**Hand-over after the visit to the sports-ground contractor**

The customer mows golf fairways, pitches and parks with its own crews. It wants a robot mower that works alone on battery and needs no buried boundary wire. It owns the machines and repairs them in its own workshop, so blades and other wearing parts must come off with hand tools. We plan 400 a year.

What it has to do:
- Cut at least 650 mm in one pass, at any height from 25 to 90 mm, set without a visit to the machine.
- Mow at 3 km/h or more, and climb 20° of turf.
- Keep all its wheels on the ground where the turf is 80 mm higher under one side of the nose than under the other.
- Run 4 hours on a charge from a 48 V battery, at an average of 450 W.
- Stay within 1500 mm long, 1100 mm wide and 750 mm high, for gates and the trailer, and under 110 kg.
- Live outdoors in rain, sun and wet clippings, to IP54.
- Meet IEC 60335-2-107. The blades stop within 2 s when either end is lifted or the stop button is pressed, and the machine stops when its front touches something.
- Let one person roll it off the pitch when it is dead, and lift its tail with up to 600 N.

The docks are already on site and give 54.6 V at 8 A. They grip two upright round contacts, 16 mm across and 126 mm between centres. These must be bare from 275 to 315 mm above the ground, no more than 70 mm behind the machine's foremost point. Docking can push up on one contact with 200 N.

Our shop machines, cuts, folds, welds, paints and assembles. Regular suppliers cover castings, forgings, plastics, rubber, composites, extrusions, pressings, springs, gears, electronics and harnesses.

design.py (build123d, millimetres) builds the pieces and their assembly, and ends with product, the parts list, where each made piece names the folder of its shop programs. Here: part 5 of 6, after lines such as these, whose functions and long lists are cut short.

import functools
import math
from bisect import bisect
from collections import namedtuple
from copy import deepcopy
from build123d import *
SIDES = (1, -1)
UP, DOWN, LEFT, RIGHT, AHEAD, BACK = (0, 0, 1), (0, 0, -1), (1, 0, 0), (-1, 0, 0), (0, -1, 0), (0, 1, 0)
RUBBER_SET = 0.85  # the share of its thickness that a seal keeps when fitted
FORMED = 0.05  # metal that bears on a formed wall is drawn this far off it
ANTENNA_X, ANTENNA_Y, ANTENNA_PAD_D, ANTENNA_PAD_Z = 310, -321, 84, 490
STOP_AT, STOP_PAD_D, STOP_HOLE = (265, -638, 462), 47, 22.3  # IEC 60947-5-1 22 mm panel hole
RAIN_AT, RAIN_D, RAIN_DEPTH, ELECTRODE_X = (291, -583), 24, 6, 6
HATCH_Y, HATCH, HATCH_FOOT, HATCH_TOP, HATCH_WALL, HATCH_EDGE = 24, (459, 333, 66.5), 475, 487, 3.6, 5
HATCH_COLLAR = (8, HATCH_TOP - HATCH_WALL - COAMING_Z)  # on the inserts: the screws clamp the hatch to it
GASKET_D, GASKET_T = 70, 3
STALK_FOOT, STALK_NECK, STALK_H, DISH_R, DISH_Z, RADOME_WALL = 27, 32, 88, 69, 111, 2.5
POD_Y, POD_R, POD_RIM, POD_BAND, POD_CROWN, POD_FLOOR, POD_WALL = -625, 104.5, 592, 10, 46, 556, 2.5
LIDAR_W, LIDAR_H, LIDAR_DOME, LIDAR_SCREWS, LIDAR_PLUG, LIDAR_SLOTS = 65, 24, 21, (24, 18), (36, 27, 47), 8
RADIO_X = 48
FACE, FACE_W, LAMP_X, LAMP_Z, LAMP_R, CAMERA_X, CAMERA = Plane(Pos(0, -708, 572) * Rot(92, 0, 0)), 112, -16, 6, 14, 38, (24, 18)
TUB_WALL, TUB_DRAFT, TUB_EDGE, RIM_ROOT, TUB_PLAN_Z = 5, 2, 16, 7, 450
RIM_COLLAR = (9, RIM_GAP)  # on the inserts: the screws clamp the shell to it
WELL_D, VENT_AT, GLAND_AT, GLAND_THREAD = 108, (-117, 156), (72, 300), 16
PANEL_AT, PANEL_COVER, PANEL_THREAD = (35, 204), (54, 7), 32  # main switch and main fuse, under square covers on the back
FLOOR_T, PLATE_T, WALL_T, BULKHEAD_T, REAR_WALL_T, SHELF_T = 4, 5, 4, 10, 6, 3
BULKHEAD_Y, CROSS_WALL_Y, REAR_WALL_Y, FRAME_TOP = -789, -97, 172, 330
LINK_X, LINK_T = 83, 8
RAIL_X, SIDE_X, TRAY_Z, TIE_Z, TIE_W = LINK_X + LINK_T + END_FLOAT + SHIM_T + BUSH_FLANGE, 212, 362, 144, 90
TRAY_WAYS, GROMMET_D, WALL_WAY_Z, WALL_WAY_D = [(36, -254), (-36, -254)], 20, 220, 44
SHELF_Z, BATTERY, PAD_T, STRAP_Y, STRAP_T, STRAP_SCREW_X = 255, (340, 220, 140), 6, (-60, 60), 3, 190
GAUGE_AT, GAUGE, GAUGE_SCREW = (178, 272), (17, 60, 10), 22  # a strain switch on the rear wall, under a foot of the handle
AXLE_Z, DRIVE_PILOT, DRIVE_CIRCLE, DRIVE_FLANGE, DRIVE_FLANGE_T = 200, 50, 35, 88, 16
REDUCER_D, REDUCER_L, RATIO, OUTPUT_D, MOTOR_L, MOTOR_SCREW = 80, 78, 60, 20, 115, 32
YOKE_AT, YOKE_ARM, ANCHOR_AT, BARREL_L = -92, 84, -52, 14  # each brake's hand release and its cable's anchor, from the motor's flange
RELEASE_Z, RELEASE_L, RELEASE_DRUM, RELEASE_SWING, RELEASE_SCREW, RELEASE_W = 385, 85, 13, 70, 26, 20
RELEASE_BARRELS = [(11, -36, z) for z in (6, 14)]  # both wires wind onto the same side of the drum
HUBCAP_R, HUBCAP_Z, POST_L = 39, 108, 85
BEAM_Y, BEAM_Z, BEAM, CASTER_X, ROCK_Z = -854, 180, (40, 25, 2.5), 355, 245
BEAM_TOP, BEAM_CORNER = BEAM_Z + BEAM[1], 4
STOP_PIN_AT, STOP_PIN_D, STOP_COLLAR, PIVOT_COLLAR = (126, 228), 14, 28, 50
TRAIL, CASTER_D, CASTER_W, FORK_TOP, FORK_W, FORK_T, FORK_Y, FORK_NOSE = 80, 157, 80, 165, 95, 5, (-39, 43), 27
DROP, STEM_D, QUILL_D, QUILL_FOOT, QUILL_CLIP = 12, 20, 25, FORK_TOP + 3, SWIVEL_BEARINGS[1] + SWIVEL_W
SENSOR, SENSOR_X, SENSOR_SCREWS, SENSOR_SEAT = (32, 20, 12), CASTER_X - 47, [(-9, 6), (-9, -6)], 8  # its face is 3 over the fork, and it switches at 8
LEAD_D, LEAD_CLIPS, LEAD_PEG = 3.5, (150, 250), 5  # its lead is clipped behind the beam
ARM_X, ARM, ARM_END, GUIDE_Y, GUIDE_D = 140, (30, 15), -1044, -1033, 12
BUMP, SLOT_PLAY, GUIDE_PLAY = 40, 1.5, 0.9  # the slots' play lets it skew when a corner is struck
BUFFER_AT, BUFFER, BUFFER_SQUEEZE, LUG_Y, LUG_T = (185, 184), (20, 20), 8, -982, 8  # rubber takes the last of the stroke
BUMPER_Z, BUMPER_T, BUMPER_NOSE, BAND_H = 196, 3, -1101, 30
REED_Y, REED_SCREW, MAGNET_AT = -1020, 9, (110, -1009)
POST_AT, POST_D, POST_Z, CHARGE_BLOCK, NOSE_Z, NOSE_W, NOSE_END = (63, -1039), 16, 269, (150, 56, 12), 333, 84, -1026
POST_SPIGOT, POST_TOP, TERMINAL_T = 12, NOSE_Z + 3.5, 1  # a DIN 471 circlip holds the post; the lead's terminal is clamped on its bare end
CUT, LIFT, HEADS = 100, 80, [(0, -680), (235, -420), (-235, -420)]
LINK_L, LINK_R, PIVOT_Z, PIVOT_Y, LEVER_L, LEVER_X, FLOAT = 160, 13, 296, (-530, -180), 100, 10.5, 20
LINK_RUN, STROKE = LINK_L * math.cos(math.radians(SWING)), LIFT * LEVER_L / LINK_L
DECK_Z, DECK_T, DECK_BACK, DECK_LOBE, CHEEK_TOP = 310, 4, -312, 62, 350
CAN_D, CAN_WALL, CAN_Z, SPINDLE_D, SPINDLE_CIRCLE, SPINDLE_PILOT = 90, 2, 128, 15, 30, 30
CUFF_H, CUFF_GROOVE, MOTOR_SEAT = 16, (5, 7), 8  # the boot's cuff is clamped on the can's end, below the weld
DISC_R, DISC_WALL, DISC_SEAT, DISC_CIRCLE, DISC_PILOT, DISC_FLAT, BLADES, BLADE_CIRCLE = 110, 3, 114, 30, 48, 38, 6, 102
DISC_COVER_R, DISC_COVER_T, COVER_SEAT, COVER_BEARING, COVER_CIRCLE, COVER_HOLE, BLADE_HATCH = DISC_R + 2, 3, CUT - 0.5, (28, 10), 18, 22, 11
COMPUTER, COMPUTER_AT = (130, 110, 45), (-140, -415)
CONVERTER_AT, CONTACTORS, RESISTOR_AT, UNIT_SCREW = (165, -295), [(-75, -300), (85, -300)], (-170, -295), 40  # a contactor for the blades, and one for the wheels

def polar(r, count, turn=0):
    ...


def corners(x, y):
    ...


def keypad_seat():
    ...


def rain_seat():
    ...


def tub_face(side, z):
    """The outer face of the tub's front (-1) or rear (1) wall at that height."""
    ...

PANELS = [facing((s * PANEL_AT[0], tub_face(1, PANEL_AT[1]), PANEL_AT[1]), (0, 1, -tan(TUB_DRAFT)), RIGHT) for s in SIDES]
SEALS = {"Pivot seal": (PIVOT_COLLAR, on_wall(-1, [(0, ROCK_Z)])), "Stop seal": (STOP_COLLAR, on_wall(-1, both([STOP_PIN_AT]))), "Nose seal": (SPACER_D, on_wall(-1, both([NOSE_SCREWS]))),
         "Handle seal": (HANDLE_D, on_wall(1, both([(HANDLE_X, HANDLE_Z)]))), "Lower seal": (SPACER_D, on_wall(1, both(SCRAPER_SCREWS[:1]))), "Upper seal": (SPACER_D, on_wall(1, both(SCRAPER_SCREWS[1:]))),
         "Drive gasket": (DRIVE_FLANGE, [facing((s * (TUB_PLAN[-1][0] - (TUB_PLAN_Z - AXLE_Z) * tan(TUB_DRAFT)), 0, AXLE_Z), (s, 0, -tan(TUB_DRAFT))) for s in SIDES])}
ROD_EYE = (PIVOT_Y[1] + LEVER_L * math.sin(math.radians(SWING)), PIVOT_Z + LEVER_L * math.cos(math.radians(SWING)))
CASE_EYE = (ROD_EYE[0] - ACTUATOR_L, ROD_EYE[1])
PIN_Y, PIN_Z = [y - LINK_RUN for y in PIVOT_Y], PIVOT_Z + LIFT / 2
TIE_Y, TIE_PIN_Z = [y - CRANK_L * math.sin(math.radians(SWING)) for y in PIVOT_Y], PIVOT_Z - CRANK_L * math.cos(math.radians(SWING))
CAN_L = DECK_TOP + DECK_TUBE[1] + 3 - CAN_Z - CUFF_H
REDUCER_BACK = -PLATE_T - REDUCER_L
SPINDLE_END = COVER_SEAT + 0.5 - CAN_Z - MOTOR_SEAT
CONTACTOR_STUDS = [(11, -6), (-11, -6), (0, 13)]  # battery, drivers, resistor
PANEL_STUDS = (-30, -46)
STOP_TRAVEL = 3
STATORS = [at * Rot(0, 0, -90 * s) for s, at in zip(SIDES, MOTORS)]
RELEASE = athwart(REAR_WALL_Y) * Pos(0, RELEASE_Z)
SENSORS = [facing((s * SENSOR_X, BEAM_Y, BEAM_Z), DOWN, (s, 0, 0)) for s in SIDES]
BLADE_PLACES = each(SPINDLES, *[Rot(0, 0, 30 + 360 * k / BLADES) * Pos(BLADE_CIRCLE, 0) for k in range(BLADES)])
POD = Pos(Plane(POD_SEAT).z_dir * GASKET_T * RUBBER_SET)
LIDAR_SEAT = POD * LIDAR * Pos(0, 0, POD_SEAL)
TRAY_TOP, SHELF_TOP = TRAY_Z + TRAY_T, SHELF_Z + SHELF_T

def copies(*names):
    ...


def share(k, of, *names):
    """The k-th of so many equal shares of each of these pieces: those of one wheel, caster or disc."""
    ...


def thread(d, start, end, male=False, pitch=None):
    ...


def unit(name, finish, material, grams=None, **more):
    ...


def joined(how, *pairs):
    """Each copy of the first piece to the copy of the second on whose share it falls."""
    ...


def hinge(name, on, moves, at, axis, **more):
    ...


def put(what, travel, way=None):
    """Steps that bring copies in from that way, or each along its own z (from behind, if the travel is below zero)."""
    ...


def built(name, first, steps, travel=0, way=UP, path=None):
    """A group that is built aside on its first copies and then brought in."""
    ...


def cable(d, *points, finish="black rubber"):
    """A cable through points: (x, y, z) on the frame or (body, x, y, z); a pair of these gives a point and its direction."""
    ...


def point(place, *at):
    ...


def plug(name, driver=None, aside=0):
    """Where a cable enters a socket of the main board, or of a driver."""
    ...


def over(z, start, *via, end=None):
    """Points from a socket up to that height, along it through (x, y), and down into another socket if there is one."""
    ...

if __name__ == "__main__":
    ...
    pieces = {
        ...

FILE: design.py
        "Beam pad": {"folder": "beam_pad", "material": "mild steel S235", "finish": "#a9abad paint"},
        "Pivot block": {"folder": "pivot_block", "material": "aluminium 6061-T6", "finish": "#a9abad paint"},
        "Stem": {"folder": "stem", "material": "stainless steel 303", "finish": "stainless steel"},
        "Caster cap": {"folder": "caster_cap", "material": "acetal (POM)", "finish": "black plastic"},
        "Fork": {"folder": "fork", "material": "structural steel S355", "finish": "#a9abad paint"},
        "Caster half": {"folder": "caster_half", "material": "PA6-GF30", "finish": "white plastic"},
        "Caster tyre": {"folder": "caster_tyre", "material": "rubber NR", "finish": "black rubber"},
        "Caster spacer": {"folder": "caster_spacer", "material": "stainless steel 303", "finish": "stainless steel"},
        "Caster tube": {"folder": "caster_tube", "material": "stainless steel 303", "finish": "stainless steel"},
        "Bumper arm": {"folder": "bumper_arm", "material": "mild steel S235", "finish": "#a9abad paint"},
        "Gusset": {"folder": "gusset", "material": "mild steel S235", "finish": "#a9abad paint"},
        "Apron": {"folder": "apron", "material": "aluminium 5052-H32", "finish": "#a9abad paint"},
        "Bumper plate": {"folder": "bumper_plate", "material": "aluminium 5052-H32", "finish": "#a9abad paint"},
        "Bumper band": {"folder": "bumper_band", "material": "aluminium 5052-H32", "finish": "#a9abad paint"},
        "Band clip": {"folder": "band_clip", "material": "aluminium 6063-T6", "finish": "#a9abad paint"},
        "Guide bush": {"folder": "guide_bush", "material": "stainless steel 303", "finish": "stainless steel"},
        "Glide washer": {"folder": "glide_washer", "material": "acetal (POM)", "finish": "black plastic"},
        "Bumper spring": {"folder": "bumper_spring", "material": "stainless steel 304", "finish": "stainless steel"},
        "Nose arm": {"folder": "nose_arm", "material": "mild steel S235", "finish": "#a9abad paint"},
        "Charge block": {"folder": "charge_block", "material": "acetal (POM)", "finish": "black plastic"},
        "Charge post": {"folder": "charge_post", "material": "brass C360", "finish": "nickel"},
        "Deck plate": {"folder": "deck_plate", "material": "aluminium 5052-H32", "finish": "aluminium"},
        "Deck cheek": {"folder": "deck_cheek", "material": "aluminium 5052-H32", "finish": "aluminium"},
        "Motor can": {"folder": "motor_can", "material": "aluminium 6061-T6", "finish": "aluminium"},
        "Can end": {"folder": "can_end", "material": "aluminium 6061-T6", "finish": "aluminium"},
        "Front link": {"folder": "front_link", "material": "mild steel S235", "finish": "zinc steel"},
        "Rear link": {"folder": "rear_link", "material": "mild steel S235", "finish": "zinc steel"},
        "Cross shaft": {"folder": "cross_shaft", "material": "mild steel S235", "finish": "zinc steel"},
        "Lever": {"folder": "lever", "material": "mild steel S235", "finish": "zinc steel"},
        "Journal": {"folder": "journal", "material": "stainless steel 303", "finish": "stainless steel"},
        "Clevis pin": {"folder": "clevis_pin", "material": "stainless steel 303", "finish": "stainless steel"},
        "Actuator lug": {"folder": "actuator_lug", "material": "mild steel S235", "finish": "zinc steel"},
        "Boot": {"folder": "boot", "material": "rubber EPDM", "finish": "black rubber"},
        "Boot ring": {"folder": "boot_ring", "material": "aluminium 5052-H32", "finish": "aluminium"},
        "Guard plate": {"folder": "guard_plate", "material": "aluminium 5052-H32", "finish": "black paint"},
        "Mudguard": {"folder": "mudguard", "material": "PA6-GF30", "finish": "black plastic"},
        "Disc hub": {"folder": "disc_hub", "material": "aluminium 6061-T6", "finish": "aluminium"},
        "Disc": {"folder": "disc", "material": "PA6-GF30", "finish": "black plastic"},
        "Disc cover": {"folder": "disc_cover", "material": "aluminium 5052-H32", "finish": "black paint"},
        "Main board": {"folder": "main_board", "material": "FR4", "finish": "green plastic"},
        "Driver board": {"folder": "driver_board", "material": "FR4", "finish": "green plastic"},
        "Box tie": {"folder": "box_tie", "material": "aluminium 5052-H32", "finish": "aluminium"},
        "Pod gasket": {"folder": "pod_gasket", "material": "silicone", "finish": "black rubber"},
        "Nut plate": {"folder": "nut_plate", "material": "mild steel S235", "finish": "zinc steel"},
        "Bumper cover": {"folder": "bumper_cover", "material": "aluminium 5052-H32", "finish": "#a9abad paint"},
        "Buffer lug": {"folder": "buffer_lug", "material": "mild steel S235", "finish": "#a9abad paint"},
        "Buffer stop": {"folder": "buffer_stop", "material": "aluminium 6063-T6", "finish": "#a9abad paint"},
        "Cross tube": {"folder": "cross_tube", "material": "aluminium 6063-T6", "finish": "aluminium"},
        "Spine tube": {"folder": "spine_tube", "material": "aluminium 6063-T6", "finish": "aluminium"},
        "Tie rod": {"folder": "tie_rod", "material": "aluminium 5052-H32", "finish": "aluminium"},
        "Deck journal": {"folder": "deck_journal", "material": "stainless steel 303", "finish": "stainless steel"},
        "Lidar gasket": {"folder": "lidar_gasket", "material": "silicone", "finish": "black rubber"},
        "Housing gasket": {"folder": "housing_gasket", "material": "silicone", "finish": "black rubber"},
        "Cap gasket": {"folder": "cap_gasket", "material": "foam", "finish": "black rubber"},
        "Shelf bracket": {"folder": "tray_bracket", "material": "aluminium 6063-T6", "finish": "aluminium"},
        "Quill": {"folder": "quill", "material": "acetal (POM)", "finish": "black plastic"},
        "Cover hub": {"folder": "cover_hub", "material": "aluminium 6061-T6", "finish": "aluminium"},
        "Pivot seal": unit("diaphragm grommet for a pin of 50 in a hole of 62, walls 3.5 to 5.5", "#d8d8d8 plastic", "rubber EPDM"),
        "Stop seal": unit("diaphragm grommet for a pin of 28 in a hole of 40, walls 3.5 to 5.5", "#d8d8d8 plastic", "rubber EPDM"),
        "Nose seal": unit("diaphragm grommet for a pin of 16 in a hole of 28, walls 3.5 to 5.5", "#d8d8d8 plastic", "rubber EPDM"),
        "Handle seal": unit("diaphragm grommet for a pin of 18 in a hole of 30, walls 3.5 to 5.5", "#d8d8d8 plastic", "rubber EPDM"),
        "Upper seal": unit("diaphragm grommet for a pin of 16 in a hole of 28, walls 3.5 to 5.5", "#d8d8d8 plastic", "rubber EPDM"),
        "Lower seal": unit("diaphragm grommet for a pin of 16 in a hole of 28, walls 3.5 to 5.5", "#d8d8d8 plastic", "rubber EPDM"),
        "Gland": unit("cable gland M16 x 1.5 with a three-hole insert, IP68", "black plastic", "PA6", 9, threads=[thread(GLAND_THREAD, (0, 0, 0), (0, 0, -8), True, 1.5)]),
        "Vent": unit("breather drain M12 x 1.5, IP66", "black plastic", "PA6", 4, threads=[thread(12, (0, 0, 0), (0, 0, -TUB_WALL), True, 1.5)]),
        "Pivot washer": unit("washer ISO 7093 M12, 300 HV", "zinc steel", "steel C45"),
        "Hub washer": unit("washer ISO 7094 M10", "stainless steel", "stainless steel 304"),
        "Stem washer": unit("washer ISO 7094 M10", "stainless steel", "stainless steel 304"),
        "Floor screw": unit("button head screw M6 x 16 with locking patch and captive EPDM-faced sealing washer 18 x 1.6", "stainless steel", "stainless steel 304", threads=[thread(6, (0, 0, 0), (0, 0, -14.4), True)]),
        "Wheel bolt": unit("hexagon bolt M8 x 20 with locking patch and captive washer 24 x 2", "stainless steel", "stainless steel 304", threads=[thread(8, (0, 0, 0), (0, 0, -18), True)]),
        "Wheel sleeve": unit("knurled compression limiter M8, 8.5 x 12 x 4", "stainless steel", "stainless steel 303"),
        "Post screw": unit("button head screw M6 x 12 with captive conical spring washer 12 x 1.6", "stainless steel", "stainless steel 304", threads=[thread(6, (0, 0, 0), (0, 0, -10.4), True)]),
        "Post terminal": unit("tinned ring terminal M6, for 2.5 mm2", "nickel", "copper"),
        "Post circlip": unit("circlip DIN 471 12", "stainless steel", "stainless spring steel 301"),
        "Spindle end screw": unit("button head screw M6 x 16 with locking patch and captive washer 18 x 1.6", "stainless steel", "stainless steel 304", threads=[thread(6, (0, 0, 0), (0, 0, -14.4), True)]),
        "Cover screw": unit("button head screw M10 x 16 with locking patch", "stainless steel", "stainless steel 304", threads=[thread(10, (0, 0, 0), (0, 0, -16), True)]),
        "Rain electrode": unit("self-sealing pan head screw M3 x 10, with an O-ring under its head", "stainless steel", "stainless steel 316", threads=[thread(3, (0, 0, 0), (0, 0, -10), True)]),
        "Rim insert": unit("knurled heat-set insert M5 x 5 for a 6.4 hole, with a collar 9 x 2", "brass", "brass C360", threads=[thread(5, (0, 0, RIM_COLLAR[1] - FORMED), (0, 0, -5))]),
        "Hatch insert": unit("knurled heat-set insert M4 x 4 for a 5.6 hole, closed end, with a collar 8 x 3", "brass", "brass C360", threads=[thread(4, (0, 0, HATCH_COLLAR[1] - FORMED), (0, 0, -3.2))]),
        "Apron nut": unit("blind rivet nut M5, knurled, flush head", "zinc steel", "cold-heading steel C10C", threads=[thread(5, (0, 0, 0), (0, 0, -9.5))]),
        "Stop washer": unit("heavy washer DIN 7349 M8", "stainless steel", "stainless steel 304"),
        "Reducer case": unit("planetary gearbox, 80 frame, 60:1, 80 N m", "blackened steel", "steel C45", 1500, threads=[thread(6, (x, y, -PLATE_T), (x, y, -PLATE_T - 14)) for x, y in polar(DRIVE_CIRCLE, 4)] + [thread(5, (x, y, REDUCER_BACK), (x, y, REDUCER_BACK + 14)) for x, y in corners(MOTOR_SCREW, MOTOR_SCREW)]),
        "Reducer output": unit("planetary gearbox, 80 frame, 60:1, 80 N m", "steel", "steel C45", 650),
        "Reducer input": unit("planetary gearbox, 80 frame, 60:1, 80 N m", "steel", "steel C45", 100),
        "Wheel motor": unit("brushless motor 48 V 300 W 3000 rpm with Hall sensors, encoder and 48 V spring-applied brake with hand release", "black paint", "aluminium 6061-T6", 1600),
        "Wheel rotor": unit("brushless motor 48 V 300 W 3000 rpm with Hall sensors, encoder and 48 V spring-applied brake with hand release", "steel", "steel C45", 500),
        "Brake lever": unit("brushless motor 48 V 300 W 3000 rpm with Hall sensors, encoder and 48 V spring-applied brake with hand release", "zinc steel", "mild steel S235", 55),
        "Release case": unit("locking lever for two Bowden cables, pull 16, with a microswitch", "black plastic", "PA6-GF30", 45),
        "Release lever": unit("locking lever for two Bowden cables, pull 16, with a microswitch", "#b3201c plastic", "PA6-GF30", 25),
        "Housing circlip": unit("circlip DIN 472 47", "blackened steel", "spring steel", flexible=True),
        "Stem circlip": unit("circlip DIN 471 20", "blackened steel", "spring steel"),
        "Quill circlip": unit("circlip DIN 471 25", "blackened steel", "spring steel"),
        "Shaft seal": unit("lip seal DIN 3760 32 x 47 x 7", "black rubber", "rubber NBR"),
        "Hub key": unit("parallel key DIN 6885 A 6 x 6 x 32", "steel", "steel C45"),
        "Cover post": unit("hexagon standoff M10 x 85, male and female, with locking patch", "zinc steel", "free-cutting steel 11SMnPb30", threads=[thread(10, (0, 0, 0), (0, 0, -18), True), thread(10, (0, 0, POST_L), (0, 0, POST_L - 22))]),
        "Pivot bush": unit("flanged polymer bush 25 x 28 x 21", "dark grey plastic", "PA6"),
        "Block dowel": unit("slotted spring pin ISO 13337 12 x 14", "blackened steel", "spring steel"),
        "Link bush": unit("flanged polymer bush 12 x 14 x 6", "dark grey plastic", "PA6"),
        "Link shim": unit("polyamide thrust washer 12.2 x 24 x 2.5", "white plastic", "PA6"),  # 1.5 or 3.5 thick where the welded rails ask for it
        "Buffer": unit("rubber buffer 20 x 20 with a stud M6 x 8, 60 N/mm", "black rubber", "rubber NR", 11, threads=[thread(6, (0, 0, 0), (0, 0, -LUG_T), True)]),
        "Bumper switch": unit("sealed reed sensor, flange mount, 24 V 0.5 A", "black plastic", "PA6", 8),
        "Actuator case": unit("linear actuator 36 V 30 W 750 N, stroke 50, self-locking, with potentiometer and limit switches", "aluminium", "aluminium 6061-T6", 750),
        "Actuator rod": unit("linear actuator 36 V 30 W 750 N, stroke 50, self-locking, with potentiometer and limit switches", "stainless steel", "stainless steel 304", 150),
        "Blade motor": unit("brushless motor 48 V 200 W 3000 rpm with Hall sensors and a keyed shaft of 15, IP65", "black paint", "aluminium 6061-T6", 1050, threads=[thread(5, (x, y, 0), (x, y, 12)) for x, y in polar(SPINDLE_CIRCLE, 4, 45)]),
        "Blade rotor": unit("brushless motor 48 V 200 W 3000 rpm with Hall sensors and a keyed shaft of 15, IP65", "steel", "steel C45", 440, threads=[thread(6, (0, 0, SPINDLE_END), (0, 0, SPINDLE_END + 16))]),
        "Blade": unit("robot mower razor blade 35.5 x 18 x 0.6, two holes, hardened", "stainless steel", "stainless steel 420"),
        "Blade screw": unit("mower blade shoulder screw M4, cross recess", "zinc steel", "bolt steel 23MnB4", threads=[thread(4, (0, 0, 0), (0, 0, -7), True)]),
        "Rim seal": unit("self-adhesive EPDM foam tape 25 x 3", "black rubber", "foam"),
        "Boot clamp": unit("stepless ear clamp 93 x 7 x 0.6", "stainless steel", "stainless steel 304", flexible=True),
        "Grommet": unit("grommet 20 x 4", "black rubber", "rubber EPDM"),
        "Wall grommet": unit("grommet 44 x 4", "black rubber", "rubber EPDM"),
        "Computer": unit("navigation computer 12 V 20 W with dual RTK receiver, inertial sensor, 4G and Wi-Fi", "dark grey paint", "aluminium 6061-T6", 700),
        "Converter": unit("DC converter 48 V to 12 V 120 W, bears surges of 100 V, sealed", "aluminium", "aluminium 6061-T6", 300),
        "Contactor": unit("DC changeover contactor 60 V 50 A, 12 V 3 W coil, with precharge", "black plastic", "PBT-GF30 V0", 220),
        "Brake resistor": unit("aluminium-housed resistor 1 ohm 100 W", "aluminium", "aluminium 6061-T6", 115),
        "Main switch": unit("key-operated battery isolator switch 58 V 50 A under a square cover, with its panel seal and terminal boots, IP67", "#d8d8d8 plastic", "PBT-GF30 V0", 110, threads=[thread(PANEL_THREAD, (0, 0, 0), (0, 0, -16), True, 1.5)]),
        "Main fuse": unit("panel fuse holder with 40 A 58 V fuse under a square cover, with its panel seal and terminal boots, IP67", "#d8d8d8 plastic", "PBT-GF30 V0", 70, threads=[thread(PANEL_THREAD, (0, 0, 0), (0, 0, -16), True, 1.5)]),
        "Panel nut": unit("lock nut M32 x 1.5", "black plastic", "PA6", threads=[thread(PANEL_THREAD, (0, 0, 0), (0, 0, 6), False, 1.5)]),
        "Lift sensor": unit("inductive proximity sensor 32 x 20 x 12, 12 V 0.2 W, switching at 8, NO and NC outputs, IP68", "grey plastic", "PBT-GF30", 20),
        "Lead clip": unit("push-in cable clip for a hole of 5", "grey plastic", "PA6"),
        "Handle sensor": unit("bolt-on strain switch 12 V 0.3 W, NO and NC outputs", "stainless steel", "stainless steel 304", 45),
        "Battery": unit("lithium-ion battery 48 V 42 Ah with protection board and thermistor", "#2b4f8f plastic", "PC-ABS V0", 13000),
        "Antenna": unit("ceramic multi-band satellite antenna 5 V 0.2 W", "#d9d2c0 plastic", "FR4", 120),
        "Lidar": unit("3D lidar 12 V 6.5 W, 65 x 65 x 60, Ethernet", "#5b6168 paint", "aluminium 6061-T6", 235, threads=[thread(3, (x, y, 0), (x, y, 6)) for x, y in corners(*LIDAR_SCREWS)]),
        "Lidar dome": unit("3D lidar 12 V 6.5 W, 65 x 65 x 60, Ethernet", "#10301c plastic", "PC", 30),
        "Camera": unit("camera module 5 V 1 W, sealed", "black plastic", "PC", 15),
        "Lamp": unit("LED lamp module 12 V 2 W, sealed", "white plastic", "PC", 8),
        "Radio antenna": unit("self-adhesive flexible antenna, 4G or Wi-Fi", "black plastic", "PET", 2),
        "Keypad": unit("sealed membrane keypad with display, 5 V 0.5 W", "#e6e6e6 plastic", "PC", 35),
        "Display": unit("sealed membrane keypad with display, 5 V 0.5 W", "black plastic", "glass", 5),
        "Stop switch": unit("emergency stop switch 22 mm, latching, 2 NC, 48 V 3 A, IP65", "white plastic", "PA6", 30, threads=[thread(22, (0, 0, 0), (0, 0, -18), True, 1)]),
        "Stop button": unit("emergency stop switch 22 mm, latching, 2 NC, 48 V 3 A, IP65", "#b3201c plastic", "PA6", 8),
        "Stop nut": unit("knurled ring nut M22 x 1", "black plastic", "PA6", threads=[thread(22, (0, 0, 0), (0, 0, 5), False, 1)]),
        "Inboard bearing inner": unit("sealed ball bearing 6905-2RS", "steel", "bearing steel 100Cr6", 15),
        "Inboard bearing outer": unit("sealed ball bearing 6905-2RS", "steel", "bearing steel 100Cr6", 27),
        "Outboard bearing inner": unit("sealed ball bearing 6005-2RS", "steel", "bearing steel 100Cr6", 28),
        "Outboard bearing outer": unit("sealed ball bearing 6005-2RS", "steel", "bearing steel 100Cr6", 52),
        "Swivel bearing inner": unit("sealed ball bearing 6905-2RS", "steel", "bearing steel 100Cr6", 15),
        "Swivel bearing outer": unit("sealed ball bearing 6905-2RS", "steel", "bearing steel 100Cr6", 27),
        "Caster bearing inner": unit("sealed ball bearing 6201-2RS", "steel", "bearing steel 100Cr6", 13),
        "Caster bearing outer": unit("sealed ball bearing 6201-2RS", "steel", "bearing steel 100Cr6", 24),
        "Cover bearing inner": unit("sealed double-row ball bearing 3902-2RS, 15 x 28 x 10", "steel", "bearing steel 100Cr6", 9),
        "Cover bearing outer": unit("sealed double-row ball bearing 3902-2RS, 15 x 28 x 10", "steel", "bearing steel 100Cr6", 15),
        "Scraper screw": {"bought": "ISO4762 M6x35", "finish": "stainless steel"},
        "Handle screw": {"bought": "ISO4762 M8x20", "finish": "stainless steel"},
        "Motor screw": {"bought": "ISO4762 M5x20", "finish": "stainless steel"},
        "Drive screw": {"bought": "ISO4762 M6x30", "finish": "stainless steel"},
        "Pivot screw": {"bought": "ISO4017 M12x130", "finish": "zinc steel"},  # class 10.9
        "Nut plate screw": {"bought": "ISO4762 M6x20", "finish": "stainless steel"},
        "Guide bolt": {"bought": "ISO4017 M8x12", "finish": "stainless steel"},
        "Deck journal screw": unit("flanged button head screw ISO 7380-2 M6 x 16", "stainless steel", "stainless steel 304", threads=[thread(6, (0, 0, 0), (0, 0, -16), True)]),
        "Stop screw": {"bought": "ISO4762 M8x20", "finish": "zinc steel"},  # class 10.9
        "Block screw": {"bought": "ISO4762 M8x40", "finish": "stainless steel"},
        "Stem screw": {"bought": "ISO4017 M10x20", "finish": "zinc steel"},  # class 10.9
        "Caster screw": {"bought": "TAPPING 4.2x16", "finish": "stainless steel"},
        "Caster bolt": {"bought": "ISO4017 M12x110", "finish": "stainless steel"},
        "Apron screw": {"bought": "ISO7380 M5x10", "finish": "stainless steel"},
        "Band screw": {"bought": "ISO7380 M4x8", "finish": "stainless steel"},
        "Guide screw": {"bought": "ISO7380 M8x16", "finish": "stainless steel"},
        "Switch screw": {"bought": "ISO7045 M3x8", "finish": "stainless steel"},
        "Sensor screw": {"bought": "ISO4762 M3x12", "finish": "stainless steel"},
        "Handle sensor screw": {"bought": "ISO4762 M5x16", "finish": "stainless steel"},
        "Release screw": {"bought": "ISO4762 M5x10", "finish": "stainless steel"},
        "Tie screw": {"bought": "ISO7380 M5x10", "finish": "stainless steel"},
        "Nose screw": {"bought": "ISO4762 M8x35", "finish": "stainless steel"},
        "Charge block screw": {"bought": "ISO7380 M5x16", "finish": "stainless steel"},
        "Journal screw": {"bought": "ISO4762 M6x20", "finish": "stainless steel"},
        "Lug screw": {"bought": "ISO4762 M5x10", "finish": "stainless steel"},
        "Boot screw": {"bought": "ISO7045 M4x16", "finish": "stainless steel"},
        "Spindle screw": {"bought": "ISO7380 M5x20", "finish": "stainless steel"},
        "Mudguard screw": {"bought": "ISO7045 M4x8", "finish": "stainless steel"},
        "Disc screw": {"bought": "ISO4762 M4x8", "finish": "stainless steel"},
        "Disc cover screw": {"bought": "ISO7380 M4x10", "finish": "stainless steel"},
        "Tray screw": {"bought": "ISO7380 M5x10", "finish": "stainless steel"},
        "Board screw": {"bought": "ISO7045 M3x8", "finish": "stainless steel"},
        "Unit screw": {"bought": "ISO7045 M4x8", "finish": "stainless steel"},
        "Shelf screw": unit("button head screw M5 x 12 with locking patch and captive washer 15 x 1.2", "stainless steel", "stainless steel 304", threads=[thread(5, (0, 0, 0), (0, 0, -10.8), True)]),
        "Strap screw": {"bought": "ISO4762 M5x10", "finish": "stainless steel"},
        "Shell screw": {"bought": "ISO7380 M5x10", "finish": "stainless steel"},
        "Hatch screw": {"bought": "ISO7380 M4x8", "finish": "stainless steel"},
        "Stalk screw": {"bought": "TAPPING 4.2x19", "finish": "stainless steel"},
        "Antenna screw": {"bought": "TAPPING 4.2x13", "finish": "stainless steel"},
        "Pedestal screw": {"bought": "TAPPING 4.2x16", "finish": "stainless steel"},
        "Lidar screw": {"bought": "ISO4762 M3x8", "finish": "stainless steel"},
        "Housing screw": {"bought": "TAPPING 4.2x13", "finish": "stainless steel"},
        "Pod cap screw": {"bought": "TAPPING 4.2x13", "finish": "stainless steel"},
        "Blade insert": unit("knurled heat-set insert M4 x 8 for a 5.6 hole", "brass", "brass C360", threads=[thread(4, (0, 0, 0), (0, 0, -8))]),
        "Floor nut": {"bought": "CLINCH M6"},
        "Rear nut": {"bought": "CLINCH M6"},
        "Bracket nut": {"bought": "CLINCH M5"},
        "Lug nut": {"bought": "CLINCH M5"},
        "Strap nut": {"bought": "CLINCH M5"},
        "Shelf nut": {"bought": "CLINCH M5"},
        "Standoff": {"bought": "STANDOFF M3x10"},
        "Caster nut": {"bought": "ISO7040 M12", "finish": "stainless steel"},
        "Electrode nut": {"bought": "ISO4032 M3", "finish": "stainless steel"},
        "Clevis clip": {"bought": "DIN6799 6"},
        "Magnet": {"bought": "MAGNET 10x3"},
    }
    HANDS, DISCS = ("left", "right"), ("front disc", "left disc", "right disc")
    LINK_PINS = [[copy for name in ("Journal", "Journal screw", "Link shim", "Deck journal", "Deck journal screw") for copy in copies(name)[k::4]] for k in range(4)]
    WHEEL = ("Reducer output", "Axle", "Inboard bearing inner", "Bearing spacer", "Outboard bearing inner", "Hub key", "Wheel hub", "Hub washer", "Cover post", "Wheel rim", "Wheel sleeve", "Tyre", "Wheel bolt", "Wheel cover", "Cover screw", "Hub cap")
    FORK = ("Fork", "Stem", "Stem washer", "Stem screw", "Stem circlip", "Caster bearing inner", "Caster spacer", "Caster tube", "Caster bolt", "Caster nut")
    DISC = ("Blade rotor", "Disc hub", "Cover bearing inner", "Spindle end screw", "Disc", "Disc screw", "Blade insert", "Blade screw")
    COVERS = [f"{name} cover" for name in DISCS]
    bodies = {
        "frame": copies("Floor plate"),
        **{f"{hand} wheel": share(k, 2, *WHEEL) for k, hand in enumerate(HANDS)},
        **{f"{hand} rotor": share(k, 2, "Wheel rotor", "Reducer input") for k, hand in enumerate(HANDS)},
        **{f"{hand} brake": share(k, 2, "Brake lever") for k, hand in enumerate(HANDS)},
        "release": copies("Release lever"),
        "beam": copies("Beam", "Sleeve", "Collar", "Beam pad", "Pivot block", "Block dowel", "Block screw", "Pivot bush", "Swivel bearing outer", "Caster cap", "Bumper arm", "Gusset",
                       "Buffer lug", "Buffer", "Apron", "Apron nut", "Apron screw", "Bumper spring", "Bumper switch", "Switch screw", "Lift sensor", "Sensor screw", "Lead clip", "Tie screw"),
        "bumper": copies("Bumper plate", "Bumper band", "Bumper cover", "Buffer stop", "Band clip", "Band screw", "Guide bush", "Glide washer", "Guide screw", "Guide bolt", "Magnet"),
        **{f"{hand} quill": share(k, 2, "Quill", "Quill circlip", "Swivel bearing inner") for k, hand in enumerate(HANDS)},
        **{f"{hand} fork": share(k, 2, *FORK) for k, hand in enumerate(HANDS)},
        **{f"{hand} caster": share(k, 2, "Caster half", "Caster tyre", "Caster screw", "Caster bearing outer") for k, hand in enumerate(HANDS)},
        "cross shaft": copies("Cross shaft", "Rear link", "Lever") + LINK_PINS[1] + LINK_PINS[3],
        **{f"{hand} link": share(k, 2, "Front link") + LINK_PINS[2 * k] for k, hand in enumerate(HANDS)},
        **{f"{hand} tie": share(k, 2, "Tie rod") + share(4 + k, 6, "Link bush") for k, hand in enumerate(HANDS)},
        "deck": copies("Deck plate", "Deck cheek", "Cross tube", "Spine tube", "Motor can", "Can end", "Boot", "Boot clamp", "Blade motor", "Guard plate", "Spindle screw", "Mudguard", "Mudguard screw") + share(1, 3, "Link bush"),
        "actuator": copies("Actuator case"),
        "ram": copies("Actuator rod") + share(1, 2, "Clevis pin", "Clevis clip"),
        **{name: share(k, 3, *DISC) for k, name in enumerate(DISCS)},
        **{name: share(k, 3, "Disc cover", "Cover hub", "Cover bearing outer", "Disc cover screw") for k, name in enumerate(COVERS)},
        **{f"blade {k + 1}": [copy] for k, copy in enumerate(copies("Blade"))},
        "stop button": copies("Stop button"),
    }

    joins = [
        *joined("weld", ("Rail", "Floor plate"), ("Bulkhead", "Floor plate"), ("Cross wall", "Floor plate"), ("Side plate", "Floor plate"), ("Rail", "Bulkhead"), ("Rail", "Cross wall"), ("Side plate", "Cross wall"), ("Side plate", "Rear wall"), ("Side plate", "Box tie"), ("Tray bracket", "Rail"), ("Shelf bracket", "Side plate"),
                ("Sleeve", "Beam"), ("Collar", "Sleeve"), ("Collar", "Beam"), ("Beam pad", "Beam"), ("Bumper arm", "Beam"), ("Gusset", "Beam"), ("Gusset", "Bumper arm"), ("Band clip", "Bumper plate"),
                ("Buffer lug", "Bumper arm"), ("Buffer stop", "Bumper plate"), ("Bumper cover", "Bumper band"),
                ("Cross tube", "Deck plate"), ("Spine tube", "Deck plate"), ("Spine tube", "Cross tube"), ("Deck cheek", "Cross tube"), (share(0, 3, "Motor can"), "Spine tube"), (copies("Motor can")[1:], "Cross tube"),
                ("Deck cheek", "Deck plate"), ("Motor can", "Deck plate"), ("Can end", "Motor can"), ("Rear link", "Cross shaft"), ("Lever", "Cross shaft")),
        # The inserts are set with heat, and the rivet nuts are upset
        *joined("press", ("Apron nut", "Beam"), ("Floor nut", "Floor plate"), ("Rear nut", "Rear wall"), ("Bracket nut", "Tray bracket"), ("Shelf nut", "Shelf bracket"), ("Lug nut", "Tray"), ("Standoff", "Tray"), ("Strap nut", "Battery shelf"), ("Rim insert", "Tub"), ("Hatch insert", "Shell"), ("Blade insert", "Disc"),
                (share(0, 3, "Link bush"), "Rail"), (share(1, 3, "Link bush"), "Deck cheek"), (share(2, 3, "Link bush"), "Tie rod"), ("Wheel sleeve", "Wheel rim"), ("Charge post", "Charge block"),
                ("Pivot bush", "Pivot block"), ("Block dowel", "Pivot block"), ("Inboard bearing inner", "Axle"), ("Outboard bearing inner", "Axle"), ("Inboard bearing outer", "Axle housing"),
                ("Outboard bearing outer", "Axle housing"), ("Shaft seal", "Axle housing"), ("Swivel bearing outer", "Sleeve"), ("Swivel bearing inner", "Quill"), ("Caster bearing outer", "Caster half"),
                ("Cover bearing outer", "Cover hub")),
        *joined("glue", ("Tyre", "Wheel rim"), ("Rim seal", "Tub"), ("Hatch gasket", "Shell"), ("Battery pad", "Battery shelf"), ("Antenna cap", "Stalk"), ("Keypad", "Shell"), ("Camera", "Camera housing"), ("Lamp", "Camera housing"),
                ("Radio antenna", "Camera housing"), ("Magnet", "Bumper plate")),
        *joined("snap", ("Grommet", "Tray"), ("Wall grommet", "Cross wall"), ("Caster cap", "Sleeve"), ("Hub cap", "Wheel cover"), ("Housing circlip", "Axle housing"), ("Stem circlip", "Stem"), ("Quill circlip", "Quill"), ("Clevis clip", "Clevis pin"),
                ("Post circlip", "Charge post"), ("Lead clip", "Beam"), *[(name, "Tub") for name in SEALS]),
        *joined("clamp", ("Boot clamp", "Boot")),
    ]

    ROCK_ARM = math.hypot(STOP_PIN_AT[0], ROCK_Z - STOP_PIN_AT[1])
    ROCK = round(math.degrees(math.asin((ROCK_Z - BEAM_TOP - STOP_PIN_D / 2) / ROCK_ARM) - math.atan2(ROCK_Z - STOP_PIN_AT[1], STOP_PIN_AT[0])), 2)

    joints = [
        *[hinge(f"{hand} wheel", "frame", f"{hand} wheel", (s * SIDE_X, 0, AXLE_Z), LEFT) for s, hand in zip(SIDES, HANDS)],
        *[hinge(f"{hand} rotor", "frame", f"{hand} rotor", (s * (SIDE_X - REDUCER_L), 0, AXLE_Z), LEFT) for s, hand in zip(SIDES, HANDS)],
        hinge("release", "frame", "release", (0, REAR_WALL_Y, RELEASE_Z), AHEAD, range=[0, RELEASE_SWING], holds_by=["Release case-1", "Release lever-1"]),
        *[hinge(f"{hand} brake", "frame", f"{hand} brake", point(at, 0, 0, YOKE_AT), (0, 0, -s)) for s, hand, at in zip(SIDES, HANDS, STATORS)],
        hinge("beam rock", "frame", "beam", (0, BEAM_Y, ROCK_Z), BACK, range=[-ROCK, ROCK], holds_by="load"),  # bumps and hollows in the turf rock it
        {"name": "bumper", "type": "slide", "on": "beam", "moves": "bumper", "at": (0, GUIDE_Y, BUMPER_Z), "axis": BACK, "range": [0, BUMP]},
        *[hinge(f"{hand} swivel", "beam", f"{hand} quill", (s * CASTER_X, BEAM_Y, BEAM_Z), UP) for s, hand in zip(SIDES, HANDS)],
        *[{"name": f"{hand} drop", "type": "slide", "on": f"{hand} quill", "moves": f"{hand} fork", "at": (s * CASTER_X, BEAM_Y, BEAM_Z), "axis": DOWN, "range": [0, DROP], "holds_by": "load"} for s, hand in zip(SIDES, HANDS)],
        *[hinge(f"{hand} caster", f"{hand} fork", f"{hand} caster", (s * CASTER_X, BEAM_Y + TRAIL, CASTER_D / 2), LEFT) for s, hand in zip(SIDES, HANDS)],
        hinge("actuator swing", "frame", "actuator", (0, *CASE_EYE), LEFT),
        {"name": "lift", "type": "slide", "on": "actuator", "moves": "ram", "at": (0, *ROD_EYE), "axis": AHEAD, "range": [0, STROKE]},
        hinge("cross shaft", "frame", "cross shaft", (0, PIVOT_Y[1], PIVOT_Z), LEFT),
        hinge("deck pin", "cross shaft", "deck", (0, PIN_Y[1], PIN_Z), LEFT),
        *[hinge(f"{hand} link", "frame", f"{hand} link", (s * LINK_X, PIVOT_Y[0], PIVOT_Z), LEFT) for s, hand in zip(SIDES, HANDS)],
        *[hinge(f"{hand} tie", f"{hand} link", f"{hand} tie", (s * LINK_X, TIE_Y[0], TIE_PIN_Z), LEFT) for s, hand in zip(SIDES, HANDS)],
        *[hinge(name, "deck", name, (x, y, CAN_Z), UP) for name, (x, y) in zip(DISCS, HEADS)],
        *[hinge(name, disc, name, (x, y, COVER_SEAT), UP) for name, disc, (x, y) in zip(COVERS, DISCS, HEADS)],
        *[hinge(f"blade {k + 1}", DISCS[k // BLADES], f"blade {k + 1}", point(at, 0, 0, CUT), UP) for k, at in enumerate(BLADE_PLACES)],
        {"name": "stop button", "type": "slide", "on": "frame", "moves": "stop button", "at": STOP_AT, "axis": DOWN, "range": [0, STOP_TRAVEL], "holds_by": ["Stop switch-1", "Stop button-1"]},
    ]

    # Rails, none shown:
    #   48 V, 40 A: battery, main fuse, main switch, main board. It feeds the converter, three fused 15 A outlets for the blades through one contactor, and two for the wheels through the other.
    #   36 V, 1 A and 12 V, 1 A: the main board's two step-downs, both 100 V parts; the first for the lift actuator (0.83 A, H-bridge), the second for the contactors' coils (0.25 A each), the lift sensors and the 3.3 V logic.
    #   5 V, 0.5 A: the main board's regulator, for the keypad and its display.
    #   12 V, 10 A: the converter, for the computer, which supplies lidar, camera, lamp and both satellite antennas through their cables.
    #   54.6 V, 8 A in: the two charging posts, through the main board's fuse and ideal diode (0.3 W) to the battery; the controller watches the posts' voltage.
    # Drivers 1, 4 and 5: the front, left and right blade motors (4.9 A, 12 A peak); each has a cable for its phases and one for its Hall sensors, and no brake.
    # Drivers 2 and 3: the left and right wheel motors (7.4 A, 12 A peak); each has a cable for its phases, one for Hall sensors and encoder, and one from the driver's brake output (0.3 A).
    # The CAN pair, SAFE and CUT run from the main board from driver to driver; the wheels' drivers take SAFE, and the blades' CUT. The actuator's cable carries its potentiometer; its limit switches are inside it.
    # The stop button has two channels, and the controller reads and compares them. The first gives SAFE, 12 V, which feeds the wheels' coil and gates the lift's bridge and the wheels' bridges and brakes. The second is both coils' way to ground.
    # Either one alone opens both contactors, and the wheels' brakes fall in, whatever the firmware does. No sensor's lead carries either channel.
    # CUT is SAFE, switched on the board while both casters are up and the handle carries under 100 N. It feeds the blades' coil and gates their bridges, so a lift stops the blades and leaves the wheels to back out.
    # Each sensor's second, opposite output goes to the controller, which opens the blades' contactor if the two disagree.
    # That contactor then lays the blades' rail on the 1 ohm resistor, which brakes the discs through the bridges' diodes: 250 J, 10 A a disc, to under 5% of their speed in 1.5 s.
    # The drivers stop feeding back above 56 V, and all three 48 V rails have suppressors that clamp under 94 V. The computer's inertial sensor is the tilt sensor.
    # On the main board, plugs are alike only where a swap does no harm.
    # The bumper switches, the rain electrodes, the keypad and the release lever's switch, which bars driving, go to inputs of the main board.
    # The main switch's key disables the mower. The shell's leads are 400 longer than drawn, so that it can be lifted to unplug them
    RED, GREY = "#b3201c plastic", "grey plastic"
    SOCKET_Y, SOCKET_Z = HATCH_Y - 105, SHELF_TOP + PAD_T + BATTERY[2] + 9
    MOTOR_TOP, CAN_TOP, PORT_Z = CAN_Z + MOTOR_SEAT + 100, CAN_Z + CUFF_H + CAN_L, TRAY_TOP + 20
    COMPUTER_FRONT, COMPUTER_SIDE = COMPUTER_AT[1] - COMPUTER[1] / 2, COMPUTER_AT[0] + COMPUTER[0] / 2
    GLAND_Y = tub_face(-1, GLAND_AT[1])

    def to_nose(s, aside, above):
        """From the tray's front edge down behind the bulkhead and out through a gland."""
        x, z = s * (GLAND_AT[0] + aside), GLAND_AT[1] + above
        return [((x, -700, 412), AHEAD), ((x, -752, 360), DOWN), ((x, -752, z + 22), DOWN), ((x, -774, z + 1), AHEAD), ((x, GLAND_Y, z), (0, -1, -0.03)), ((x, GLAND_Y - 26, z - 1), AHEAD)]

    def to_pod(port, x, y):
        """From a port in the computer's front up into the pedestal."""
        return [((port, COMPUTER_FRONT, PORT_Z), AHEAD), (port + 4, COMPUTER_FRONT - 22, 408), (port + 30, -530, 428), (x - 22, y, 436), ((x, y, 460), UP), ((x, y, 476), UP)]

    def to_front_disc(socket, aside):
        """Round a loop that pays out as the deck sinks."""
        y = HEADS[0][1]
        return [*over(428, plug(socket, 0), (12 + 3 * aside, -610)), (30 + aside, y + 20, 412), (42 + aside, y - 32, 392), (5, y - 60 - aside, 380), (-36 - aside, y - 36, CAN_TOP + 23), (-14 + aside / 2, y - 4 + aside, CAN_TOP + 5),
                (("deck", aside, y, DECK_Z), DOWN), (("deck", aside, y, MOTOR_TOP), DOWN)]

    def to_side_disc(k, socket, aside):
        s, y, start = SIDES[k], HEADS[1][1] - aside, plug(socket, 3 + k)
        return [(start, UP), *over(425, (*start[:2], 398), (s * (235 + aside), -480 - 2 * aside)), (s * (282 + aside), -468 - aside, 398), (s * (322 + aside), -436, 382), (s * (316 + aside), -382 + aside, 374),
                (s * 274, -368 + aside, CAN_TOP + 19), (s * (254 - aside), -402, CAN_TOP + 5), (("deck", s * 252, y, DECK_Z), DOWN), (("deck", s * 252, y, MOTOR_TOP), DOWN)]

    def to_wheel(k, socket, aside, below):
        """Over the tray, down through a grommet behind the deck and through the cross wall to the motor's end."""
        s, (x, y) = SIDES[k], TRAY_WAYS[0]
        x, y = s * (x + aside), y - below
        run = [((x, y, 300), DOWN), (x - 8 * s, -215, 232 - below), *[((s * (10 + aside), at, WALL_WAY_Z - below), BACK) for at in (-130, -88)]]
        return [*over(424, plug(socket, 1 + k), (x + 8 * s, -470)), ((x, y - 30, 424), BACK), ((x, y, 394), DOWN), ((x, y, TRAY_Z - 3), DOWN), *run, ((s * (44 + aside), -36, AXLE_Z - below), BACK)]

    def stud(k, which):
        """The top of a stud of the main switch (0) or the main fuse (1)."""
        return point(PANELS[k], 0, 14, PANEL_STUDS[which])

    def past_battery(s, x, z):
        """From behind the battery forward along its side, and over the cross wall."""
        return [(s * 160, 152, z - 18), ((s * x, 110, z), AHEAD), ((s * x, -70, z + 5), AHEAD)]

    def reverse(points):
        return [(p[0], tuple(-v for v in p[1])) if isinstance(p[0], tuple) else p for p in points[::-1]]

    def contactor_stud(n, k):
        return CONTACTORS[n][0] + CONTACTOR_STUDS[k][0], CONTACTORS[n][1] + CONTACTOR_STUDS[k][1], TRAY_TOP + 60

    def to_caster(s, at):
        """From a gland down behind the beam, with slack for its rocking, and through the clips to a lift sensor."""
        y, z, out = BEAM_Y + BEAM[0] / 2 + 4, BEAM_Z + BEAM[1] / 2, (s, 0, 0)
        return [(s * 78, -852, 280), (s * 70, -846, 244), (("beam", s * 84, y + 3, z + 14), (s, 0.3, -1.5)), *[(("beam", s * (x + u), y, z), out) for x in LEAD_CLIPS for u in (-18, 4)],
                ("beam", s * (LEAD_CLIPS[1] + 18), y - 1, BEAM_Z - 3), (("beam", *point(at, -SENSOR[0] / 2, 0, SENSOR[2] / 2)), out)]

    def bowden(s, at, barrel):
        """The sheath, from a brake's anchor up behind the shelf to the release lever."""
        x, y, z = point(RELEASE, *barrel)
        return [(point(at, YOKE_ARM, 0, ANCHOR_AT + BARREL_L), (s, 0, 0)), (s * 128, 112, 210), (s * 108, 156, 246), (x + s * 40, y - 1, 292), ((x, y, z), UP)]

    DISC_LEADS, WHEEL_LEADS, BUS = [(7, "motor", 0), (3.5, "hall", 6)], [(7, "motor", -2.5, 0), (4, "hall", 3.3, -1.5), (3, "brake", 2.5, 3.5)], (3, 1, 0, 2, 4)
    cables = [
        cable(6, (stud(1, 0), UP), (-70, 156, 290), *past_battery(-1, 197, 345), (-150, -116, 385), (-76, -118, 410), ((-50, SOCKET_Y, SOCKET_Z), BACK), finish=RED),
        cable(6, *over(242, stud(1, 1), end=stud(0, 1)), finish=RED),
        cable(6, *reverse([(stud(0, 0), UP), (70, 156, 290), *past_battery(1, 197, 345), (150, -170, 405), *reverse(over(432, plug("battery", aside=-1), (122, -345), (122, -260)))]), finish=RED),
        cable(6, *over(424, plug("battery", aside=5), (20, -330), (-30, -220)), ((-30, -130, 416), BACK), ((-30, SOCKET_Y, SOCKET_Z), BACK)),
        *[cable(6, *over(z, contactor_stud(n, k), end=plug("contactors", aside=aside)), finish=RED) for z, n, k, aside in ((444, 1, 0, 15), (444, 1, 1, 5), (448, 0, 1, -5))],
        cable(6, *over(446, contactor_stud(1, 0), (60, -280), (-30, -284), end=contactor_stud(0, 0)), finish=RED),
        cable(5, *over(446, contactor_stud(0, 2), (-112, -268)), (-146, -236, 408), ((RESISTOR_AT[0], RESISTOR_AT[1] + 32, 382), AHEAD), finish=RED),
        cable(5, *over(428, plug("contactors", aside=-15), (-100, -362)), (-150, -352, 420), (-169, -345, 396), ((RESISTOR_AT[0], RESISTOR_AT[1] - 32, 382), BACK)),
        *[cable(LEAD_D, *over(424, plug(f"lift sensor {k + 1}"), (s * 50 + 80, -490), (s * 72, -620)), *to_nose(s, 0.9, -2.2), *to_caster(s, at), finish=GREY) for k, (s, at) in enumerate(zip(SIDES, SENSORS))],
        cable(LEAD_D, *over(416, plug("lift sensor 3"), (186, -230)), *reverse(past_battery(1, 186, 358))[:2], (194, 150, 340), ((GAUGE_AT[0] + 4, REAR_WALL_Y - 8, GAUGE_AT[1] + GAUGE[1] / 2), (-0.4, 0.4, -1)), finish=GREY),
        cable(3, *over(410, plug("release"), (208, -380), (206, -230)), *reverse(past_battery(1, 180, 380)), (66, 160, 366), (point(RELEASE, 17, -20, 10), RIGHT), finish=GREY),
        *[cable(5, *bowden(*way)) for way in zip(SIDES, STATORS, RELEASE_BARRELS)],
        *[cable(1.5, ((f"{hand} brake", *point(at, YOKE_ARM, 0, YOKE_AT - 2.5)), (s, 0, 0)), *bowden(s, at, barrel), (("release", *point(RELEASE, *polar(RELEASE_DRUM, 1, -RELEASE_SWING / 2)[0], barrel[2])), UP), finish="stainless steel")
          for s, hand, at, barrel in zip(SIDES, HANDS, STATORS, RELEASE_BARRELS)],
        cable(3, *over(420, plug("coils", aside=-2), (0, -335)), (-34, -312, 400), ((CONTACTORS[0][0] + 22, CONTACTORS[0][1], 384), RIGHT)),
        cable(3, (plug("coils", aside=2), UP), (93, -352, 408), (87, -338, 400), ((CONTACTORS[1][0], CONTACTORS[1][1] - 22, 392), BACK)),
        cable(5, *over(412, plug("converter"), (186, -276)), (190, -242, 398), ((CONVERTER_AT[0] + 25, CONVERTER_AT[1] + 32, 380), AHEAD)),
        cable(5, ((CONVERTER_AT[0], CONVERTER_AT[1] + 32, 380), BACK), (150, -232, 402), (80, -222, 436), (-80, -226, 436), (-127, -280, 402), ((-127, COMPUTER_AT[1] + COMPUTER[1] / 2, PORT_Z), AHEAD)),
        cable(4, *over(438, plug("computer"), (0, -400)), (-44, -402, 410), ((COMPUTER_SIDE, -402, PORT_Z), RIGHT), finish=GREY),
        cable(5, (plug("lift"), UP), (104, -356, 408), (84, -356, 404), (("actuator", 57, CASE_EYE[0] + 44, CASE_EYE[1]), RIGHT)),
        *[cable(6, *over(400 + 7 * k, plug(f"driver {k + 1}"), end=plug("power", k)), finish=RED) for k in range(5)],
        *[cable(d, *to_front_disc(socket, aside)) for d, socket, aside in DISC_LEADS],
        *[cable(d, *to_side_disc(k, socket, aside)) for k in range(2) for d, socket, aside in DISC_LEADS],
        *[cable(d, *to_wheel(k, socket, *aside)) for k in range(2) for d, socket, *aside in WHEEL_LEADS],
        cable(3, *over(408, plug("bus"), (216, -400), (216, -590), end=plug("bus", BUS[0], 2)), finish=GREY),
        *[cable(3, *over(398, plug("bus", a, -2), end=plug("bus", b, 2)), finish=GREY) for a, b in zip(BUS, BUS[1:])],
        cable(4, *over(404, plug("stop"), (236, -500)), (250, -580, 392), (262, -622, 388), ((STOP_AT[0], STOP_AT[1], STOP_AT[2] - 45), UP)),
        cable(4, *over(410, plug("keypad"), (290, -462)), (point(keypad_seat(), 0, 0, -10), tuple(Plane(keypad_seat()).z_dir)), finish=GREY),
        *[cable(1.5, *over(416, plug("rain", aside=s), (270, -520 + 4 * s)), (point(rain_seat(), 0, s * ELECTRODE_X, -10), tuple(Plane(rain_seat()).z_dir))) for s in SIDES],
        *[cable(2.5, *over(418, plug(f"{hand} bumper"), (s * 60 + 70, -490), (s * 80, -620)), *to_nose(s, 2, 1.9), (s * 96, -866, 290), (("beam", s * 110, -892, 235), DOWN), (("beam", s * 114, -925, 189), AHEAD),
                (("beam", s * 118, -960, 189), AHEAD), (("beam", s * 120, REED_Y + 14, 191), AHEAD)) for s, hand in zip(SIDES, HANDS)],
        *[cable(4, *over(430, plug("charge", aside=2 * s), (s * 30 + 30, -490), (s * 62, -620)), *to_nose(s, -1.9, 1.2), (s * 68, -910, 324), ((s * POST_AT[0], -985, POST_TOP + 3), AHEAD), ((s * POST_AT[0], POST_AT[1] + 19, POST_TOP + 3), AHEAD),
                finish=RED if s > 0 else "black rubber") for s in SIDES],
        *[cable(3, ((s * ANTENNA_X, ANTENNA_Y, ANTENNA_PAD_Z + GASKET_T * RUBBER_SET + DISH_Z - 14), DOWN), ((s * ANTENNA_X, ANTENNA_Y, 470), DOWN), (s * 280, ANTENNA_Y - 6, 444), *way, ((x, COMPUTER_AT[1] + COMPUTER[1] / 2, PORT_Z + 8), AHEAD))
          for s, x, way in ((1, -110, [(100, -345, 444), (-70, -338, 440), (-108, -338, 410)]), (-1, -196, [(-215, -325, 420)]))],
        cable(5, *to_pod(-100, 0, -608.5)[:-1], (point(LIDAR_SEAT, 0, LIDAR_PLUG[2], 0), UP), finish=GREY),
        *[cable(d, *to_pod(port, x, -564), ((x, -568, POD_FLOOR - 16), UP), ((x, -568, POD_FLOOR + 6), UP), (x, -590, POD_FLOOR + 24), (end, AHEAD))
          for d, port, x, end in ((3, -115, 5, point(POD * FACE.location, CAMERA_X, 0, -16)), (2, -130, -5, point(POD * FACE.location, LAMP_X, 0, -POD_WALL - 8)),
                                  *[(1.2, -152 + 8 * s, 1.5 * s, point(POD, s * RADIO_X, POD_Y + 12, POD_FLOOR + POD_WALL + 1.1)) for s in SIDES])],
    ]

    def drive_steps(k, s):
        """The axle's housing from outside; then motor and gearbox as one, from inside; the same four screws hold both."""
        own, out = lambda *names: share(k, 2, *names), (s, 0, 0)
        return [*built(f"axle {k + 1}", own("Axle housing"), [
                    {"put": own("Inboard bearing inner", "Inboard bearing outer"), "from": out, "travel": 80}, *put(own("Axle"), -145), *put(own("Bearing spacer"), 95),
                    {"put": own("Outboard bearing inner", "Outboard bearing outer"), "from": out, "travel": 55}, {"put": own("Hub key"), "path": [(0, 0, 4), (40 * s, 0, 4)]},
                    *put(own("Housing circlip"), 45), *put(own("Shaft seal"), 40)], 50, out),
                *built(f"gearmotor {k + 1}", own("Reducer case", "Reducer output", "Reducer input"), [
                    {"put": own("Wheel motor", "Wheel rotor", "Brake lever"), "from": (-s, 0, 0), "travel": 23}, *put(own("Motor screw"), 22)], path=[(-36 * s, 0, 0), (0, 0, 320)]),
                *put(own("Drive screw"), 32)]

    def caster_steps(k):
        own = lambda *names: share(k, 2, *names)
        half = lambda n: built(f"caster half {2 * k + n + 1}", share(2 * k + n, 4, "Caster half"), [{"put": share(2 * k + n, 4, "Caster bearing inner", "Caster bearing outer"), "from": (SIDES[n], 0, 0), "travel": 12}], 80, (SIDES[n], 0, 0))
        wheel = built(f"caster {k + 1}", own("Caster tyre"), [*half(0), *put(own("Caster tube"), -70), *half(1), *put(own("Caster screw"), 55), *put(own("Caster spacer"), 10)], 120, DOWN)
        return built(f"fork {k + 1}", own("Fork"), [*put(own("Stem"), 6), *put(own("Stem washer"), 5), *put(own("Stem screw"), 22), *wheel, *put(own("Caster bolt"), 112), *put(own("Caster nut"), 20)], 85, DOWN)

    def disc_steps(k):
        own = lambda *names: share(k, 3, *names)
        return [{"put": own("Blade motor", "Blade rotor"), "from": UP, "travel": 220},
                *built(f"guard {k + 1}", own("Guard plate"), [*put(own("Mudguard"), -10), *put(own("Mudguard screw"), 10)], 20, DOWN), *put(own("Spindle screw"), 22),
                *put(own("Disc hub"), -34),
                *built(f"disc {k + 1}", own("Disc"), [*put(own("Blade insert"), 10), *put(own("Blade"), -5), *put(own("Blade screw"), 10)], 25, DOWN), *put(own("Disc screw"), 14),
                *built(f"disc cover {k + 1}", own("Cover hub"), [{"put": own("Cover bearing inner", "Cover bearing outer"), "from": DOWN, "travel": 12}, *put(own("Disc cover"), -12), *put(own("Disc cover screw"), 12)], 25, DOWN),
                *put(own("Spindle end screw"), 18)]

    order = [
        *built("chassis", copies("Floor plate"), [
            *put("Bulkhead", 20, UP), *built("rails", copies("Cross wall"), put("Rail", 10, AHEAD), 160), *put(["Side plate-1"], 20, LEFT), *put("Box tie", 20, RIGHT), *put(["Side plate-2"], 20, RIGHT), *put("Rear wall", 20, BACK),
            *put(share(0, 2, "Tray bracket"), 20, LEFT), *put(share(1, 2, "Tray bracket"), 20, RIGHT), *put("Bracket nut", 5),
            *put(share(0, 2, "Shelf bracket"), 20, RIGHT), *put(share(1, 2, "Shelf bracket"), 20, LEFT), *put("Shelf nut", 5), *put("Floor nut", 5), *put("Rear nut", 5), *put(share(0, 3, "Link bush"), 8), *put("Wall grommet", 8),
            *put("Nut plate", 10, BACK), *put("Nut plate screw", 22),
            *built("deck", copies("Deck plate"), [
                *put("Motor can", -30), *put("Can end", -8), *put("Cross tube", 30), *put("Spine tube", 30), *put("Deck cheek", 30, UP), *put(share(1, 3, "Link bush"), 8), *put(["Front link-1"], 10, LEFT), *put(["Front link-2"], 10, RIGHT),
                *built("cross shaft", copies("Cross shaft"), [*[step for name in ("Lever", "Rear link") for s, copy in zip(SIDES, copies(name)) for step in put([copy], 85, (s, 0, 0))]], 160, UP),
                *put(share(0, 2, "Deck journal"), 17), *put(share(0, 2, "Deck journal screw"), 18),
                *[step for k, s in enumerate(SIDES) for step in built(f"tie rod {k + 1}", share(k, 2, "Tie rod"), put(share(4 + k, 6, "Link bush"), 8), 10, (-s, 0, 0))],
                *put(share(1, 2, "Deck journal"), 17), *put(share(1, 2, "Deck journal screw"), 18)], 260),
            *put("Link shim", 80, UP), *put("Journal", 14), *put("Journal screw", 22)], 400),
        *put("Floor screw", 18), *drive_steps(0, 1), *drive_steps(1, -1),
        *put("Wheel hub", 60), *put("Hub washer", 5), *put("Cover post", 20),
        *put("Pivot pin", 30), *put("Stop pin", 30), *put("Stop washer", 5), *put("Stop screw", 22),
        *built("beam", copies("Beam"), [
            *put("Sleeve", 45), *put("Collar", 40), *put("Beam pad", 10), *put("Bumper arm", 10, AHEAD), *put("Gusset", 25, UP), *put("Buffer lug", 25, UP), *put("Apron nut", 12),
            *built("pivot block", copies("Pivot block"), [*put("Pivot bush", 22), *put("Block dowel", -12)], 10), *put("Block screw", 42), *put("Tie screw", 12),
            *[{"put": share(k, 4, "Swivel bearing inner", "Swivel bearing outer"), "from": UP if k % 2 else DOWN, "travel": 25} for k in range(4)],
            *put("Quill", -60), *put("Quill circlip", 20), *put("Lift sensor", 10), *put("Sensor screw", 16), *put("Lead clip", 8),
            *caster_steps(0), *caster_steps(1), *put("Stem circlip", 12), *put("Caster cap", 10), *put("Bumper switch", 10), *put("Switch screw", 10), *put("Apron", -5), *put("Apron screw", 14),
            *put("Buffer", 10), *put("Bumper spring", 112), *put("Guide bush", -22), *put("Glide washer", 5),
            *built("bumper", copies("Bumper plate"), [
                *put("Band clip", 5, DOWN), *put("Buffer stop", 5, DOWN), *put("Magnet", -5), *built("band", copies("Bumper band"), put("Bumper cover", -5), 35, DOWN), *put("Band screw", 10)], 90, AHEAD),
            *put("Guide screw", 18), *put("Guide bolt", 14)], 75, AHEAD),
        *put("Pivot washer", 5), *put("Pivot screw", 132), *put("Nose spacer", 25),
        *built("nose", copies("Nose arm"), [*built("charge block", copies("Charge block"), [*put("Charge post", -20), *put("Post circlip", 6), *put("Post terminal", 5), *put("Post screw", 14)], 10, DOWN), *put("Charge block screw", 18)], 20, AHEAD), *put("Nose screw", 37),
        *put("Boot", -50), *put("Boot ring", -50), *put("Boot screw", 18), *put("Boot clamp", -10), *[step for k in range(3) for step in disc_steps(k)],
        *built("tray", copies("Tray"), [*put("Standoff", 12), *put("Lug nut", 5), *put("Grommet", 8), *put("Actuator lug", 10), *put("Lug screw", 12)], 150), *put("Tray screw", 12),
        {"put": copies("Actuator case", "Actuator rod"), "from": UP, "travel": 60}, *put("Clevis pin", -40), *put("Clevis clip", 15, DOWN),
        *put(copies("Main board", "Driver board"), 10), *put("Board screw", 10), *put(copies("Computer", "Converter", "Contactor", "Brake resistor"), 60), *put("Unit screw", 10),
        *put("Handle", 35, BACK), *put("Handle screw", 22), *put("Rear spacer", 25), *put("Scraper", 10, BACK), *put("Scraper screw", 37),
        *put("Handle sensor", 10), *put("Handle sensor screw", 18), {"put": copies("Release case", "Release lever"), "from": AHEAD, "travel": 20}, *put("Release screw", 42),
        *built("battery shelf", copies("Battery shelf"), [*put("Strap nut", 5), *put("Battery pad", 25)], 240), *put("Shelf screw", 12), *put("Battery", 240), *put("Battery strap", 240), *put("Strap screw", 12),
        *[step for k in range(4) for step in built(f"wheel {k + 1}", share(k, 4, "Wheel rim"), [*put(share(k, 4, "Tyre"), -110), *put(share(k, 4, "Wheel sleeve"), 6)], 210, (SIDES[k // 2], 0, 0))],
        *put("Wheel bolt", 22), *put("Wheel cover", 30), *put("Cover screw", 18), *put("Hub cap", 10),
